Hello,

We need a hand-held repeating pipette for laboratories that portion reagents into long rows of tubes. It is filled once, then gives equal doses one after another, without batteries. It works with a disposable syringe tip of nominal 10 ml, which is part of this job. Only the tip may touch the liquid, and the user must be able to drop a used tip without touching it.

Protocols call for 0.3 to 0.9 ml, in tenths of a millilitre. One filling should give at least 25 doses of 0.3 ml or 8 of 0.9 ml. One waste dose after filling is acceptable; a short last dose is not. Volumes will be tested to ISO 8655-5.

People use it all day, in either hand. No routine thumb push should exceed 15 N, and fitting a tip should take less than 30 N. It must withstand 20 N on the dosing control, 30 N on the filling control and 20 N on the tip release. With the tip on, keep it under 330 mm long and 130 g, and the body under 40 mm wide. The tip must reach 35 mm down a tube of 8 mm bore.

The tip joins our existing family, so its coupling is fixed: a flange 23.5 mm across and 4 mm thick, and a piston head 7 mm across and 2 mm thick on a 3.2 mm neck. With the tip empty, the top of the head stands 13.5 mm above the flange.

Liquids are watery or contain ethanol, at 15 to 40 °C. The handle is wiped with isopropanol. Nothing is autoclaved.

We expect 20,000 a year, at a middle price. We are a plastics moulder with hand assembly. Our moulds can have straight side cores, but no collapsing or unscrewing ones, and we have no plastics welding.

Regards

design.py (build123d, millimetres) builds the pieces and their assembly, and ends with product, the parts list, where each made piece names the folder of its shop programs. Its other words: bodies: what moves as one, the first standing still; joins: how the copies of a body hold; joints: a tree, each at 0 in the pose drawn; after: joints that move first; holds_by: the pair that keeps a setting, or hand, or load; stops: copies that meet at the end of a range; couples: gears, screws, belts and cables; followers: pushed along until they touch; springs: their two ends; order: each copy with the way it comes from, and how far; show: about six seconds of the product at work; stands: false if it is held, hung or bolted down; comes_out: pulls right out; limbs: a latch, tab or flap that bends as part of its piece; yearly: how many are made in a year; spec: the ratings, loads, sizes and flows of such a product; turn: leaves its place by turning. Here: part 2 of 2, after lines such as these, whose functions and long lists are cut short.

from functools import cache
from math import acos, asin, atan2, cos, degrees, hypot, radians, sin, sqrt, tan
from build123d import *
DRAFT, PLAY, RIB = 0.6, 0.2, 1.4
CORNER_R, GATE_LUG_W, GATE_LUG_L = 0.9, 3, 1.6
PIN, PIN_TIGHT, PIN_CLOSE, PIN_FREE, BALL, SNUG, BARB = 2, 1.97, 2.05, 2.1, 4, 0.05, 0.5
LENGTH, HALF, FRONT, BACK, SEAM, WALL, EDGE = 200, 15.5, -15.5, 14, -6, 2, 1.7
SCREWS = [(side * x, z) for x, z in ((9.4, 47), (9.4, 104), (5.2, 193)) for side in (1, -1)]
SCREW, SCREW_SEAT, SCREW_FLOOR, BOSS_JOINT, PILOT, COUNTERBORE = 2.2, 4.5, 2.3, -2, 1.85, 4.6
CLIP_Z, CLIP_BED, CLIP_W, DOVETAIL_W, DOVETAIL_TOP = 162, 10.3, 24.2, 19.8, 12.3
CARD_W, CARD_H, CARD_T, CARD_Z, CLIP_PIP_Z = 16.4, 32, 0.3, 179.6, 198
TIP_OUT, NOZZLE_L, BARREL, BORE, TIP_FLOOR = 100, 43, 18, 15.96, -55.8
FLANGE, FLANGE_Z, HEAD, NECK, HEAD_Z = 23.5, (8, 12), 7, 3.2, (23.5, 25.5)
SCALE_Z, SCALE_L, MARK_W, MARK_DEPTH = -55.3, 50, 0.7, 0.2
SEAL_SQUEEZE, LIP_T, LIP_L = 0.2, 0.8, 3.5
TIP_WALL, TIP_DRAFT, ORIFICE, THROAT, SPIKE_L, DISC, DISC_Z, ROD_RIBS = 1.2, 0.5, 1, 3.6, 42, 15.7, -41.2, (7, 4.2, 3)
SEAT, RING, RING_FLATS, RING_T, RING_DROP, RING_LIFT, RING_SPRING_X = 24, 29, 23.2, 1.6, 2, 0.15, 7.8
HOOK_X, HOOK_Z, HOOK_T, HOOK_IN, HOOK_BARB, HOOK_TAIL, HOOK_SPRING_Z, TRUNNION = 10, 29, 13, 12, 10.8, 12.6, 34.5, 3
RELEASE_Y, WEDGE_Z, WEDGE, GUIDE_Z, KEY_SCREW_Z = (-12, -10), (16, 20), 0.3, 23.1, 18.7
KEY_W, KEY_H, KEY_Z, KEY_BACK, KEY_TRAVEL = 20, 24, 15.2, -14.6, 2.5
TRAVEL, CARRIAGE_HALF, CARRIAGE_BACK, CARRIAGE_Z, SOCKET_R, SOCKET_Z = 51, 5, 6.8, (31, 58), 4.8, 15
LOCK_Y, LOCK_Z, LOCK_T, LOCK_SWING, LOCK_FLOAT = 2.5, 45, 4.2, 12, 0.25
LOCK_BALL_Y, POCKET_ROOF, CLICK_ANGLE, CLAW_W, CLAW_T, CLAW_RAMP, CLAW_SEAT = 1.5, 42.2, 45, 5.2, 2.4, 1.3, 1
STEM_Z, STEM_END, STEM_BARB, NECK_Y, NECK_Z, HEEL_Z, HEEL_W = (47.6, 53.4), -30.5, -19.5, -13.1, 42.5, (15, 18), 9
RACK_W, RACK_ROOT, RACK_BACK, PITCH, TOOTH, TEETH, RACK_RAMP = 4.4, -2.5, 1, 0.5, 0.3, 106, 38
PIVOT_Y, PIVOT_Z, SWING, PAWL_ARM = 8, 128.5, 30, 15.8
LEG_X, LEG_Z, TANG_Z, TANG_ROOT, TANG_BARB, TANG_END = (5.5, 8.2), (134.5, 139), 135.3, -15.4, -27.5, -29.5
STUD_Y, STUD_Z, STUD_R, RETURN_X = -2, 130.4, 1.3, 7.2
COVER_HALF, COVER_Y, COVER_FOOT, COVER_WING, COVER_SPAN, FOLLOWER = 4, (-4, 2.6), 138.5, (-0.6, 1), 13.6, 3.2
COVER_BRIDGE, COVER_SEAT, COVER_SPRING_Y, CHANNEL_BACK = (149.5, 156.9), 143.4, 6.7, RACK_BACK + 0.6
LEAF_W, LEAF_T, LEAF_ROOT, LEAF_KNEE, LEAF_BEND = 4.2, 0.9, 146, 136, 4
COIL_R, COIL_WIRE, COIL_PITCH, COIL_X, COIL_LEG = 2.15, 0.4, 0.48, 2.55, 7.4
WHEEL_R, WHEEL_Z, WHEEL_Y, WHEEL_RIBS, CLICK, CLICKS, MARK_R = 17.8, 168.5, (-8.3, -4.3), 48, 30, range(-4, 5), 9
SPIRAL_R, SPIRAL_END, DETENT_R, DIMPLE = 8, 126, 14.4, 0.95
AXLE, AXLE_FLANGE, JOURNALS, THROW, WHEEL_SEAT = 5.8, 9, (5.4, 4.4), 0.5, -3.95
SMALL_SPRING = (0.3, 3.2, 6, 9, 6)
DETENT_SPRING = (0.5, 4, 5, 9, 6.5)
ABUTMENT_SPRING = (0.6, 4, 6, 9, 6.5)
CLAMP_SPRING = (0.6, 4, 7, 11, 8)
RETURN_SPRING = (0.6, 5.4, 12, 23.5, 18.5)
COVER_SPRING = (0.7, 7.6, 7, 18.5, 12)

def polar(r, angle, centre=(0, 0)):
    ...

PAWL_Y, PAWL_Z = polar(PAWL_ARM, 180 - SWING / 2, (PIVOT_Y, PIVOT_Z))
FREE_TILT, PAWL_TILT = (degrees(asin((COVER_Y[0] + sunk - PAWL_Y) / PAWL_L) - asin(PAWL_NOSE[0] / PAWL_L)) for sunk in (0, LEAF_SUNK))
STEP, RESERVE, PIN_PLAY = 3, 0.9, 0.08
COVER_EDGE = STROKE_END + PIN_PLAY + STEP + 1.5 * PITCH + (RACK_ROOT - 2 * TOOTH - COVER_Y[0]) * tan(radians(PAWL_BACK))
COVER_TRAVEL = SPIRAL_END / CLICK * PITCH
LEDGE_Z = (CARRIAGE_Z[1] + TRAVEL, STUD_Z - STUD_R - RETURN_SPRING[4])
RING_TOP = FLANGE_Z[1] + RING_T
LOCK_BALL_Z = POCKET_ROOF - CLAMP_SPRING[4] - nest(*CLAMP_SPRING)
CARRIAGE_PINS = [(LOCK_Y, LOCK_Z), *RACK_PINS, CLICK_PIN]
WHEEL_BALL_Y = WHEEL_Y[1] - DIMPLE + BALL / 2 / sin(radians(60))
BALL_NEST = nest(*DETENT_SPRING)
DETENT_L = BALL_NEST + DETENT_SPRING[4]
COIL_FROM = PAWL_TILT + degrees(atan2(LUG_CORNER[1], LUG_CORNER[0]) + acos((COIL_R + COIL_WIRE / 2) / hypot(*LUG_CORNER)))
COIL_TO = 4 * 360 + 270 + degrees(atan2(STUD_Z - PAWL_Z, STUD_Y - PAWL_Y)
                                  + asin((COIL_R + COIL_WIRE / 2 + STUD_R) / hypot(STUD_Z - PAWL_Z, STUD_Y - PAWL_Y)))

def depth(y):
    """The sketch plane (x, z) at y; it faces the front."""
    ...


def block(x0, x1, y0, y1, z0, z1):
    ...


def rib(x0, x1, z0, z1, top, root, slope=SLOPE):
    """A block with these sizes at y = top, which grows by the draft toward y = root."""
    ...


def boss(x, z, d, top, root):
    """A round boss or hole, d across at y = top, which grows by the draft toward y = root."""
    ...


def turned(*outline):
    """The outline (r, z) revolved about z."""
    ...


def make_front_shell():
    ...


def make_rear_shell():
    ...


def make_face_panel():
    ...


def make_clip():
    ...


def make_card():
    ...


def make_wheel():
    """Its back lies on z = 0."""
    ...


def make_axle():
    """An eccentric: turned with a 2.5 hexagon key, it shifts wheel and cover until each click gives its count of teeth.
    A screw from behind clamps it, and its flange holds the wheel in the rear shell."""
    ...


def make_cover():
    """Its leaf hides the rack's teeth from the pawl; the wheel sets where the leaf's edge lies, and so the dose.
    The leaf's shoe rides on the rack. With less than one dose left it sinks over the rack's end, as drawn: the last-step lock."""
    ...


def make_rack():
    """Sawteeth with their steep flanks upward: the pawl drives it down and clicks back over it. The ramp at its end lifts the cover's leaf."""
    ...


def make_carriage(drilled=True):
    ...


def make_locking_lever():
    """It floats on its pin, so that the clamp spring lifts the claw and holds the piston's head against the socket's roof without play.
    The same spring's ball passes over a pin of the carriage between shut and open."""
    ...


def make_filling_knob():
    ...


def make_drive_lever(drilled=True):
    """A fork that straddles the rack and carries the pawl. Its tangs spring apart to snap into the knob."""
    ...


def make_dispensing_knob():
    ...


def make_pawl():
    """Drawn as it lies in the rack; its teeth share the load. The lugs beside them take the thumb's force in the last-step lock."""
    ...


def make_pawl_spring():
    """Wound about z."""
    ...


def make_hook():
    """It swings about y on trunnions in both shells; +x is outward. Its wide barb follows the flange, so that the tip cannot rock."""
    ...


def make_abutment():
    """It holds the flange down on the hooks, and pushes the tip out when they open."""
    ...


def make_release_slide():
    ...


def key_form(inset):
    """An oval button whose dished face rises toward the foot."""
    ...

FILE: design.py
def make_key():
    screw_z, foot = KEY_SCREW_Z - KEY_Z, RELEASE_Y[0] - KEY_BACK
    feet = boss(0, screw_z, 5, foot, -16) + rib(-KEY_W / 2, KEY_W / 2, screw_z - 2.7, screw_z - 1.4, foot, -16)
    with BuildPart() as pockets:  # between skirt, boss and ribs
        add(key_form(1.8))
        add([feet, rib(-RIB / 2, RIB / 2, -KEY_H / 2, screw_z, 0, -16)], mode=Mode.SUBTRACT)
        fillet([e for e in pockets.edges() if e.bounding_box().min.Y < -1], CORNER_R)
    with BuildPart() as part:
        add(key_form(0))
        fillet([e for e in part.edges() if e.bounding_box().max.Y < -1], 1.8)
        add(pockets.part, mode=Mode.SUBTRACT)
        add(feet & block(-7, 7, 0, 5, 0, 7))
        with BuildSketch(depth(0)):  # a lug carries the gate behind the shell's wall
            Ellipse(KEY_W / 2, KEY_H / 2)
            with Locations((0, KEY_H / 2)):
                Rectangle(GATE_LUG_W, 2 * RIB, mode=Mode.INTERSECT)
        extrude(amount=-GATE_LUG_L)
        add(boss(0, screw_z, PILOT - 0.05, -3.9, foot), mode=Mode.SUBTRACT)
    return part.part


def make_tip_cylinder():
    """Its floor rises into the piston's lip, so that little air is left; floor and flange are cored to the wall"""
    end, shoulder, floor, (low, high), rim = -TIP_OUT, NOZZLE_L - TIP_OUT, TIP_FLOOR + LIP_L, FLANGE_Z, FLANGE / 2
    skin = lambda z, out=0: (BARREL / 2 + (z - (shoulder + low) / 2) * tan(radians(TIP_DRAFT)) + out, z)
    trough, groove = BORE / 2 - LIP_T - PLAY, skin(low)[0]
    with BuildPart() as part:
        add(turned((ORIFICE / 2, end), (1, end), (1.6, end + 2), (3.3, floor - TIP_WALL), (trough - 1.35, floor - TIP_WALL), (trough - TIP_WALL, shoulder),
                   skin(shoulder), skin(low), (rim, low), (rim, high), (rim - 1.1, high), (rim - 1.15, low + TIP_WALL), (groove + 0.05, low + TIP_WALL),
                   (groove, high), (BORE / 2 + 0.6, high), (BORE / 2, high - 1.5), (BORE / 2, TIP_FLOOR), (trough, TIP_FLOOR), (trough - 0.15, floor),
                   (THROAT / 2, floor), (0.7, end + 2.5)))
        fillet(part.edges().filter_by(GeomType.CIRCLE).filter_by_position(Axis.Z, shoulder - 0.1, shoulder + 0.1), 1)
        marks = [(SCALE_Z + SCALE_L * k / 5, MARK_W, 32) for k in range(6)] + [(SCALE_Z + SCALE_L / 2, SCALE_L + MARK_W, 4.5)]
        for z, size, angle in marks:  # a tick for every 2 ml, and the line that joins them
            with BuildSketch(Plane.XZ.rotated((0, 0, -80))):
                Polygon(*[skin(z + up * size / 2, out * MARK_DEPTH) for up, out in ((-1, -1), (-1, 1), (1, 1), (1, -1))], align=None)
            revolve(axis=Axis.Z, revolution_arc=angle, mode=Mode.SUBTRACT)
    return part.part


def make_tip_piston():
    """Its thin lip is drawn free; the bore bends it in, and the liquid's pressure adds to the seal. Its spike fills the nozzle."""
    face, lip, neck, bead, (under, top) = TIP_FLOOR + 0.03, (BORE + SEAL_SQUEEZE) / 2, NECK / 2, HEAD / 2, HEAD_Z
    crown, collar = face + LIP_L, under - 5
    with BuildPart() as part:
        add(turned((0, crown - SPIKE_L), (0.5, crown - SPIKE_L), (THROAT / 2 - 0.15, crown), (lip - 0.3 - LIP_T, crown), (lip - 0.1 - LIP_T, face),
                   (lip - 0.1, face), (lip, face + 0.15), (lip, face + 0.4), (lip - 0.3, crown), (lip - 0.5, crown + TIP_WALL), (0, crown + TIP_WALL + 0.2)))
        levels = [z + TIP_WALL / 2 for z in (crown, DISC_Z, FLANGE_Z[0], collar)]
        for z0, z1, reach in zip(levels, levels[1:], ROD_RIBS):
            with BuildSketch(Plane.XY.offset(z0)):  # cross-ribbed rod
                with PolarLocations(0, 4):
                    Polygon((0, -0.75), (reach, -0.6), (reach, 0.6), (0, 0.75), align=None)
            extrude(amount=z1 - z0)
        for z, r in ((DISC_Z, DISC / 2), (FLANGE_Z[0], 4.5), (collar, bead)):  # the lowest disc stays in the bore and centres the rod
            add(turned((0, z - 0.1), (r, z), (r, z + TIP_WALL), (0, z + TIP_WALL + 0.1)))
        add(turned((0, collar + 0.6), (neck, collar + 0.6), (neck, under), (bead, under), (bead, top - 0.5), (bead - 0.5, top), (0, top)))
    return part.part


def make_spring(wire, outside, coils, free, fitted):
    with BuildPart() as part:
        with BuildSketch():
            Circle(outside / 2)
            Circle(outside / 2 - wire, mode=Mode.SUBTRACT)
        extrude(amount=fitted)
    return part.part


def make_pin(length):
    with BuildPart() as part:
        Cylinder(PIN / 2, length, align=(Align.CENTER, Align.CENTER, Align.MIN))
        chamfer(part.edges().filter_by(GeomType.CIRCLE), 0.2)
    return part.part


def make_ball():
    with BuildPart() as part:
        Sphere(BALL / 2)
    return part.part


def make_screw(length):
    with BuildPart() as part:
        add(turned((0, -length), (0.2, -length), (SCREW / 2, 1.8 - length), (SCREW / 2, 0), (2.1, 0), (2.1, 1), (1.4, 1.8), (0, 1.8)))
        with BuildSketch(Plane.XY.offset(1.8)):
            Rectangle(2.2, 0.5)
            Rectangle(0.5, 2.2)
        extrude(amount=-1.1, mode=Mode.SUBTRACT)
    return part.part


POSE = Pos(0, 0, TIP_OUT)
ALONG_X, TO_BACK, TO_FRONT = Rot(Y=90), Rot(X=-90), Rot(X=90)
SIDES = (1, -1)
COIL = Pos(COIL_X, PAWL_Y, PAWL_Z) * Rot(X=COIL_FROM) * Location(Plane.YZ)


def place(x=0, y=0, z=0):
    return POSE * Pos(x, y, z)


def at(x, y, z):
    return list(place(x, y, z).position)


def way(x, y, z):
    return list(place(x, y, z).position - POSE.position)


if __name__ == "__main__":
    hook, ball, short_pin, screw, short_screw = make_hook(), make_ball(), make_pin(10), make_screw(13), make_screw(8)
    small, presser, returner = (make_spring(*sizes) for sizes in (SMALL_SPRING, ABUTMENT_SPRING, RETURN_SPRING))
    assembly = Compound(children=[
        place() * make_rear_shell(),  # Rear shell-1
        place() * make_front_shell(),  # Front shell-1
        place(0, 0, WHEEL_Z) * make_face_panel(),  # Face panel-1
        place(0, DOVETAIL_TOP, CARD_Z) * TO_FRONT * make_card(),  # Volume card-1
        place(0, CLIP_BED, CLIP_Z) * make_clip(),  # Card clip-1
        *[place(x, SCREW_SEAT, z) * TO_BACK * screw for x, z in SCREWS],  # Case screw
        place(0, WHEEL_Y[1], WHEEL_Z) * TO_FRONT * make_wheel(),  # Stroke wheel-1
        place(0, WHEEL_Y[0], WHEEL_Z) * make_axle(),  # Wheel axle-1
        place(THROW, SCREW_SEAT, WHEEL_Z) * TO_BACK * short_screw,  # Axle screw-1
        place(0, WHEEL_BALL_Y, WHEEL_Z + DETENT_R) * ball,  # Detent ball-1
        place(0, WHEEL_BALL_Y + BALL_NEST, WHEEL_Z + DETENT_R) * TO_BACK * make_spring(*DETENT_SPRING),  # Detent spring-1
        place(0, 0, LEAF_KNEE) * make_cover(),  # Rack cover-1
        place(0, COVER_SPRING_Y, COVER_SEAT) * make_spring(*COVER_SPRING),  # Cover spring-1
        place(0, PIVOT_Y, PIVOT_Z) * make_drive_lever(),  # Drive lever-1
        place(-11, PIVOT_Y, PIVOT_Z) * ALONG_X * make_pin(22),  # Pivot pin-1
        place(0, FRONT, TANG_Z) * make_dispensing_knob(),  # Dispensing knob-1
        *[place(s * RETURN_X, STUD_Y, LEDGE_Z[1]) * returner for s in SIDES],  # Return spring
        place(0, PAWL_Y, PAWL_Z) * Rot(X=PAWL_TILT) * make_pawl(),  # Pawl-1
        place(-8, PAWL_Y, PAWL_Z) * ALONG_X * make_pin(16),  # Pawl pin-1
        POSE * COIL * make_pawl_spring(),  # Pawl spring-1
        place(0, 0, LOCK_Z) * make_carriage(),  # Carriage-1
        place(0, 0, CARRIAGE_Z[1]) * make_rack(),  # Rack-1
        *[place(-5, y, z) * ALONG_X * short_pin for y, z in CARRIAGE_PINS],  # Carriage pin
        place(0, LOCK_Y, LOCK_Z) * make_locking_lever(),  # Locking lever-1
        place(0, FRONT, STEM_Z[0]) * make_filling_knob(),  # Filling knob-1
        place(0, LOCK_BALL_Y, LOCK_BALL_Z) * ball,  # Detent ball-2
        place(0, LOCK_BALL_Y, POCKET_ROOF - CLAMP_SPRING[4]) * make_spring(*CLAMP_SPRING),  # Clamp spring-1
        *[place(s * HOOK_X, 0, HOOK_Z) * Rot(Z=90 - 90 * s) * hook for s in SIDES],  # Flange hook
        *[place(s * HOOK_TAIL, 0, HOOK_SPRING_Z) * Rot(Y=-90 * s) * small for s in SIDES],  # Small spring
        place(0, 0, FLANGE_Z[1]) * make_abutment(),  # Abutment-1
        *[place(s * RING_SPRING_X, 0, RING_TOP) * presser for s in SIDES],  # Abutment spring
        place(0, RELEASE_Y[0], KEY_SCREW_Z) * make_release_slide(),  # Release slide-1
        *[place(s * RING_SPRING_X, RELEASE_Y[1], GUIDE_Z) * TO_BACK * small for s in SIDES],  # Small spring
        place(0, KEY_BACK, KEY_Z) * make_key(),  # Ejection key-1
        place(0, RELEASE_Y[1], KEY_SCREW_Z) * TO_BACK * make_screw(8),  # Key screw-1
        place() * make_tip_cylinder(),  # Tip cylinder-1
        place() * make_tip_piston(),  # Tip piston-1
    ])

LIGHT, DARK = "#cfd0d0 plastic", "#3d4558 plastic"
RIGHT, REAR, FORE, UP, DOWN = way(1, 0, 0), way(0, 1, 0), way(0, -1, 0), way(0, 0, 1), way(0, 0, -1)
MADE = {  # material, finish
    "Rear shell": ("PC", LIGHT), "Front shell": ("PC", LIGHT),
    "Face panel": ("PC", DARK), "Volume card": ("PET", "white plastic"), "Card clip": ("PC", "clear"),
    "Stroke wheel": ("acetal (POM)", "#2c303b plastic"), "Wheel axle": ("PBT-GF30", "black plastic"), "Rack cover": ("PBT-GF30", "black plastic"),
    "Drive lever": ("PBT-GF30", "black plastic"), "Dispensing knob": ("PC", DARK), "Pawl": ("PPS-GF40", "black plastic"),
    "Carriage": ("acetal (POM)", LIGHT), "Rack": ("PPS-GF40", "black plastic"),
    "Locking lever": ("PBT-GF30", "black plastic"), "Filling knob": ("PC", DARK),
    "Flange hook": ("PBT-GF30", "black plastic"), "Abutment": ("acetal (POM)", "white plastic"),
    "Release slide": ("PBT-GF30", "black plastic"), "Ejection key": ("PC", DARK),
    "Tip cylinder": ("PP medical", "clear"), "Tip piston": ("HDPE", "white plastic"),
    **{name: ("stainless steel 304", "stainless steel") for name in ("Small spring", "Detent spring", "Abutment spring", "Clamp spring", "Return spring", "Cover spring")},
    "Pawl spring": ("stainless spring steel 301", "stainless steel")}
HOOK_SEAT = HOOK_TAIL - SMALL_SPRING[4]
LEG_TIPS = [polar(COIL_LEG, angle + turn, polar(COIL_R, angle, (PAWL_Y, PAWL_Z))) for angle, turn in ((COIL_FROM, -90), (COIL_TO, 90))]


def put(*copies, side=FORE, travel=40):
    return {"put": list(copies), "from": side, "travel": travel}


def stroke(step, spent):
    """One press: the pawl idles along the cover, drives the rack down a step until so much is spent, and clicks back."""
    engage = SWING / 2 - degrees(asin((step - 0.2) / PAWL_ARM - sin(radians(SWING / 2))))
    return [{"move": {"dose": engage}, "seconds": 0.2, "steady": True},
            {"move": {"dose": SWING, "fill": RESERVE + SCALE_L - spent}, "seconds": 0.3, "steady": True}, {"move": {"dose": 0}, "seconds": 0.3}]


def act(name, joint, grip, spot, by, *curve):
    return {"act": name, "joint": joint, "from": curve[0][0], "to": curve[-1][0], "grip": grip, "at": at(*spot),
            "hold": "Rear shell-1", "by": by, "curve": curve, "source": "worked"}


SEAL, WHEEL_CLICK, LOCK_CLICK = ["Tip piston-1", "Tip cylinder-1"], ["Detent ball-1", "Stroke wheel-1"], ["Detent ball-2", "Carriage pin-4"]
CLAMP, GUIDES = ["Clamp spring-1", LOCK_CLICK, ["Locking lever-1", "Tip piston-1"]], ["Carriage-1", "Rear shell-1"]
UNLOCKING = ("unlock.turn", "Filling knob-1", (0, -32, 54.3), CLAMP, (0, 6.5), (2.5, 4.8), (2.8, 2.3), (4.3, 0.9), (4.5, 3.2), (7.3, 1.4), (9, 0.7), (LOCK_SWING, -0.5))
DOWELS = [f"Carriage pin-{n + 1}" for n in range(len(CARRIAGE_PINS))]
product = {
    "name": "Manual repeating pipette",
    "yearly": 20000,
    "stands": False,
    "pieces": {
        **{name: {"folder": name.lower().replace(" ", "_"), "material": material, "finish": finish} for name, (material, finish) in MADE.items()},
        **{name: {"bought": size, "finish": "stainless steel"} for name, size in (
            ("Case screw", "TAPPING 2.2x13"), ("Key screw", "TAPPING 2.2x8"), ("Axle screw", "TAPPING 2.2x8"), ("Detent ball", "BALL 4"),
            ("Pivot pin", "ISO2338 2x22"), ("Pawl pin", "ISO2338 2x16"))},
        "Carriage pin": {"bought": "hardened dowel pin ISO 8734 2x10", "material": "stainless steel 420", "finish": "stainless steel"}},
    "bodies": {
        "housing": ["Rear shell-1"],
        "wheel": ["Stroke wheel-1"], "wheel ball": ["Detent ball-1"], "cover": ["Rack cover-1"],
        "lever": ["Drive lever-1", "Dispensing knob-1", "Pawl pin-1"], "pawl": ["Pawl-1"],
        "carriage": ["Carriage-1", "Rack-1", *DOWELS],
        "lock": ["Locking lever-1", "Filling knob-1"], "lock ball": ["Detent ball-2"],
        "key": ["Ejection key-1", "Release slide-1", "Key screw-1"],
        "right hook": ["Flange hook-1"], "left hook": ["Flange hook-2"], "abutment": ["Abutment-1"],
        "tip": ["Tip cylinder-1"], "piston": ["Tip piston-1"]},
    "joins": [
        ["Face panel-1", "Front shell-1", "glue"], ["Card clip-1", "Rear shell-1", "snap"],
        ["Dispensing knob-1", "Drive lever-1", "snap"], ["Filling knob-1", "Locking lever-1", "snap"],
        *[[pin, "Carriage-1", "press"] for pin in DOWELS]],
    "joints": [
        {"name": "dial", "type": "hinge", "on": "housing", "moves": "wheel", "at": at(0, SEAM, WHEEL_Z), "axis": FORE,
         "range": [-SPIRAL_END, SPIRAL_END], "holds_by": WHEEL_CLICK},
        {"name": "dial click", "type": "slide", "on": "housing", "moves": "wheel ball", "at": at(0, WHEEL_BALL_Y, WHEEL_Z + DETENT_R), "axis": REAR, "range": [0, 0.7]},
        {"name": "cover", "type": "slide", "on": "housing", "moves": "cover", "at": at(0, 0, 150), "axis": UP, "range": [-COVER_TRAVEL, COVER_TRAVEL]},
        {"name": "fill", "type": "slide", "on": "housing", "moves": "carriage", "at": at(0, 0, 45), "axis": UP, "range": [0, TRAVEL], "holds_by": SEAL},
        {"name": "dose", "type": "hinge", "on": "housing", "moves": "lever", "at": at(0, PIVOT_Y, PIVOT_Z), "axis": RIGHT, "range": [0, SWING], "after": {"fill": TRAVEL}},
        {"name": "pawl", "type": "hinge", "on": "lever", "moves": "pawl", "at": at(0, PAWL_Y, PAWL_Z), "axis": RIGHT, "range": [-SWING - 6, 2]},
        # It swings only at the bottom, and floats on its pin: the clamp spring lifts it until the claw meets the piston's head.
        {"name": "unlock", "type": "turn-slide", "on": "carriage", "moves": "lock", "at": at(0, LOCK_Y, LOCK_Z), "axis": UP, "about": RIGHT,
         "range": {"turn": [0, LOCK_SWING], "slide": [0, LOCK_FLOAT]}, "holds_by": LOCK_CLICK},
        {"name": "lock click", "type": "slide", "on": "lock", "moves": "lock ball", "at": at(0, LOCK_BALL_Y, LOCK_BALL_Z), "axis": UP, "range": [0, 1.2]},
        {"name": "eject", "type": "slide", "on": "housing", "moves": "key", "at": at(0, KEY_BACK, KEY_Z), "axis": REAR, "range": [0, KEY_TRAVEL]},
        *[{"name": name, "type": "hinge", "on": "housing", "moves": name, "at": at(s * HOOK_X, 0, HOOK_Z), "axis": way(0, -s, 0), "range": [0, 5]}
          for name, s in zip(("right hook", "left hook"), SIDES)],
        {"name": "abutment", "type": "slide", "on": "housing", "moves": "abutment", "at": at(0, 0, RING_TOP), "axis": DOWN, "range": [-RING_LIFT, RING_DROP]},
        # Fitted, the hooks hold it; released, it drops. It goes in without the key: its flange spreads the hooks
        {"name": "tip", "type": "slide", "on": "housing", "moves": "tip", "at": at(0, 0, FLANGE_Z[0]), "axis": DOWN, "range": [0, 30],
         "comes_out": True, "holds_by": "hand", "after": {"unlock.turn": LOCK_SWING, "eject": KEY_TRAVEL}},
        # The piston slides in the cylinder, and leaves the open socket by the seal's friction, not by a spring
        {"name": "piston", "type": "slide", "on": "carriage", "moves": "piston", "at": at(0, 0, HEAD_Z[1]), "axis": DOWN, "range": [0, 30],
         "comes_out": True}],
    "limbs": [{"name": "lockout", "of": "Rack cover-1", "box": [[-LEAF_W / 2 - PLAY, COVER_Y[0] - 1, COVER_EDGE - LEAF_KNEE - 1], [LEAF_W / 2 + PLAY, -1, 0]],
               "at": at(0, COVER_Y[0], LEAF_KNEE), "axis": way(-1, 0, 0), "range": [0, LEAF_BEND + 0.3]}],
    "stops": [
        *[{"joint": "dial", "at": s * SPIRAL_END, "between": ["Stroke wheel-1", "Rack cover-1"]} for s in SIDES],
        {"joint": "fill", "at": 0, "between": ["Carriage-1", "Rear shell-1"]},
        {"joint": "fill", "at": TRAVEL, "between": ["Carriage-1", "Rear shell-1"]},
        {"joint": "dose", "at": 0, "between": ["Drive lever-1", "Front shell-1"]},
        {"joint": "dose", "at": SWING, "between": ["Drive lever-1", "Front shell-1"]},
        {"joint": "unlock.turn", "at": 0, "between": ["Locking lever-1", "Carriage-1"]},
        {"joint": "unlock.turn", "at": LOCK_SWING, "between": ["Locking lever-1", "Carriage-1"]},
        {"joint": "eject", "at": 0, "between": ["Release slide-1", "Front shell-1"]},
        {"joint": "eject", "at": KEY_TRAVEL, "between": ["Release slide-1", "Rear shell-1"]}],
    "couples": [{"follows": "cover", "drive": "dial", "ratio": PITCH / CLICK, "between": ["Rack cover-1", "Stroke wheel-1"]}],
    "followers": [
        {"joint": "dial click", "between": WHEEL_CLICK, "toward": -1},
        {"joint": "lockout", "between": ["lockout", "Rack-1"], "toward": -1},
        {"joint": "pawl", "between": ["Pawl-1", "Rack-1", "lockout", "Rear shell-1"], "toward": 1},
        {"joint": "piston", "between": ["Tip piston-1", "Locking lever-1", "Tip cylinder-1"], "toward": 1},
        {"joint": "unlock.slide", "between": ["Locking lever-1", "Tip piston-1", "Carriage pin-1"], "toward": 1},
        {"joint": "lock click", "between": LOCK_CLICK, "toward": -1},
        {"joint": "right hook", "between": ["Flange hook-1", "Release slide-1", "Tip cylinder-1"], "toward": -1},
        {"joint": "left hook", "between": ["Flange hook-2", "Release slide-1", "Tip cylinder-1"], "toward": -1},
        {"joint": "abutment", "between": ["Abutment-1", "Tip cylinder-1"], "toward": 1}],
    "springs": [
        {"copy": "Detent spring-1", "from": ["wheel ball", at(0, WHEEL_BALL_Y + BALL_NEST, WHEEL_Z + DETENT_R)], "to": ["housing", at(0, WHEEL_BALL_Y + DETENT_L, WHEEL_Z + DETENT_R)]},
        {"copy": "Clamp spring-1", "from": ["lock ball", at(0, LOCK_BALL_Y, POCKET_ROOF - CLAMP_SPRING[4])], "to": ["lock", at(0, LOCK_BALL_Y, POCKET_ROOF)]},
        {"copy": "Cover spring-1", "from": ["housing", at(0, COVER_SPRING_Y, COVER_SEAT)], "to": ["cover", at(0, COVER_SPRING_Y, COVER_SEAT + COVER_SPRING[4])]},
        {"copy": "Pawl spring-1", "from": ["pawl", at(COIL_X, *LEG_TIPS[0])], "to": ["lever", at(LEG_X[0] - COIL_WIRE, *LEG_TIPS[1])]},
        *[spring for n, s, name in ((1, 1, "right hook"), (2, -1, "left hook")) for spring in (
            {"copy": f"Return spring-{n}", "from": ["housing", at(s * RETURN_X, STUD_Y, LEDGE_Z[1])], "to": ["lever", at(s * RETURN_X, STUD_Y, STUD_Z - STUD_R)]},
            {"copy": f"Small spring-{n}", "from": [name, at(s * HOOK_TAIL, 0, HOOK_SPRING_Z)], "to": ["housing", at(s * HOOK_SEAT, 0, HOOK_SPRING_Z)]},
            {"copy": f"Abutment spring-{n}", "from": ["abutment", at(s * RING_SPRING_X, 0, RING_TOP)], "to": ["housing", at(s * RING_SPRING_X, 0, RING_TOP + ABUTMENT_SPRING[4])]},
            {"copy": f"Small spring-{n + 2}", "from": ["key", at(s * RING_SPRING_X, RELEASE_Y[1], GUIDE_Z)], "to": ["housing", at(s * RING_SPRING_X, RELEASE_Y[1] + SMALL_SPRING[4], GUIDE_Z)]})]],
    "order": [
        put("Rear shell-1"),
        {"group": "abutment", "steps": [put("Abutment-1"), put("Abutment spring-1", "Abutment spring-2", side=UP)]}, put("@abutment"),
        put("Return spring-1", "Return spring-2", "Cover spring-1"),
        {"group": "carriage", "steps": [
            put("Carriage-1"),
            {"group": "lock", "steps": [put("Locking lever-1"), put("Clamp spring-1", side=RIGHT), put("Detent ball-2", side=RIGHT)]},
            put("@lock", side=REAR), put("Rack-1", side=UP), put(*DOWELS, side=RIGHT)]}, put("@carriage"),
        {"group": "drive", "steps": [
            put("Drive lever-1"), put("Pivot pin-1", side=RIGHT),
            {"group": "pawl", "steps": [put("Pawl-1"), put("Pawl spring-1", side=RIGHT)]},
            put("@pawl"), put("Pawl pin-1", side=RIGHT), put("Rack cover-1", side=UP)]}, put("@drive"),
        *[step for n, s in zip((1, 2), SIDES) for step in (
            {"group": f"hook {n}", "steps": [put(f"Flange hook-{n}"), put(f"Small spring-{n}", side=way(-s, 0, 0))]}, put(f"@hook {n}"))],
        {"group": "key", "steps": [put("Release slide-1"), put("Ejection key-1"), put("Key screw-1", side=REAR),
                                   put("Small spring-3", "Small spring-4", side=REAR)]}, put("@key"),
        put("Detent spring-1"), put("Detent ball-1"), put("Stroke wheel-1"), put("Wheel axle-1"), put("Axle screw-1", side=REAR),
        put("Front shell-1"), put(*[f"Case screw-{n}" for n in range(1, len(SCREWS) + 1)], side=REAR),
        put("Dispensing knob-1", "Filling knob-1"),
        put("Face panel-1"),  # once the wheel's axle is set and clamped
        put("Volume card-1", side=REAR), put("Card clip-1", side=UP, travel=45),
        {"group": "tip", "steps": [put("Tip cylinder-1"), put("Tip piston-1", side=UP, travel=75)]},
        put("@tip", side=DOWN)],  # with the claw open, and the hooks giving way on their springs
    "show": [
        {"move": {"fill": TRAVEL}, "seconds": 1.2}, *stroke(3, 3), *stroke(3, 6),
        {"move": {"dial": CLICKS[-1] * CLICK}, "seconds": 0.7}, *stroke(5, 11), *stroke(5, 16),
        {"move": {"fill": 0}, "seconds": 0.7}, {"move": {"unlock.turn": LOCK_SWING}, "seconds": 0.3},
        {"move": {"eject": KEY_TRAVEL}, "seconds": 0.3}, {"move": {"tip": 12}, "seconds": 0.4}],
    "spec": {
        "size": [None, None, TIP_OUT + LENGTH], "grams": 105, "wetted": SEAL, "meets": ["water", "ethanol"], "range_c": [15, 40],
        "work": [{"drive": "dial", "by": "finger", "out": "cover", "travel": 2 * COVER_TRAVEL}],
        "loads": [{"joint": "dose", "newtons": 20}, {"joint": "fill", "newtons": 30}, {"joint": "eject", "newtons": 20}],
        "acts": [
            act("swing filling lever out", *UNLOCKING),
            act("tip on", "tip", "Tip cylinder-1", (BARREL / 2, 0, -25), ["Small spring-1", "Small spring-2", "Abutment spring-1", "Abutment spring-2"],
                (30, 0.1), (7, 0.1), (5, 0.6), (2.1, 0.7), (RING_DROP, 5.5), (0, 24)),
            act("swing filling lever in", "unlock.turn", "Filling knob-1", (0, -32, 46.5), CLAMP,
                (LOCK_SWING, 1.7), (9, 0.3), (7.3, -0.4), (4.5, -1), (4.3, 4.2), (2.8, 3.1), (2.5, -0.8), (0, -3.1)),
            act("volume dial", "dial", "Stroke wheel-1", (WHEEL_R, SEAM, WHEEL_Z), ["Detent spring-1", "Cover spring-1", WHEEL_CLICK],
                (0, 0), (1, 85), (3, 90), (7, 30), (23, 30), (27, -20), (30, 0)),
            act("syringe plunger", "fill", "Filling knob-1", (0, -27, 46), [SEAL, GUIDES, "suction"], (0, 0), (0.5, 13), (4, 13), (5, 11), (TRAVEL, 11)),
            act("dispense one step", "dose", "Dispensing knob-1", (0, -30, 141.6), ["Return spring-1", "Return spring-2", SEAL, "back pressure"],
                (0, 2.2), (18.5, 3.5), (20, 6.9), (21, 6.5), (SWING, 7)),
            act("empty the tip", "fill", "Filling knob-1", (0, -27, 55.2), [SEAL, GUIDES, "back pressure"], (TRAVEL, 0), (50.5, 10.5), (49, 9), (0, 9)),
            act("swing filling lever out again", *UNLOCKING),
            act("tip eject", "eject", "Ejection key-1", (0, -21, KEY_Z),
                [*[f"Small spring-{n}" for n in (1, 2, 3, 4)], *[[f"Flange hook-{n}", "Tip cylinder-1"] for n in (1, 2)]],
                (0, 11.5), (1.7, 13.5), (1.9, 5.7), (KEY_TRAVEL, 6.3))]},
}
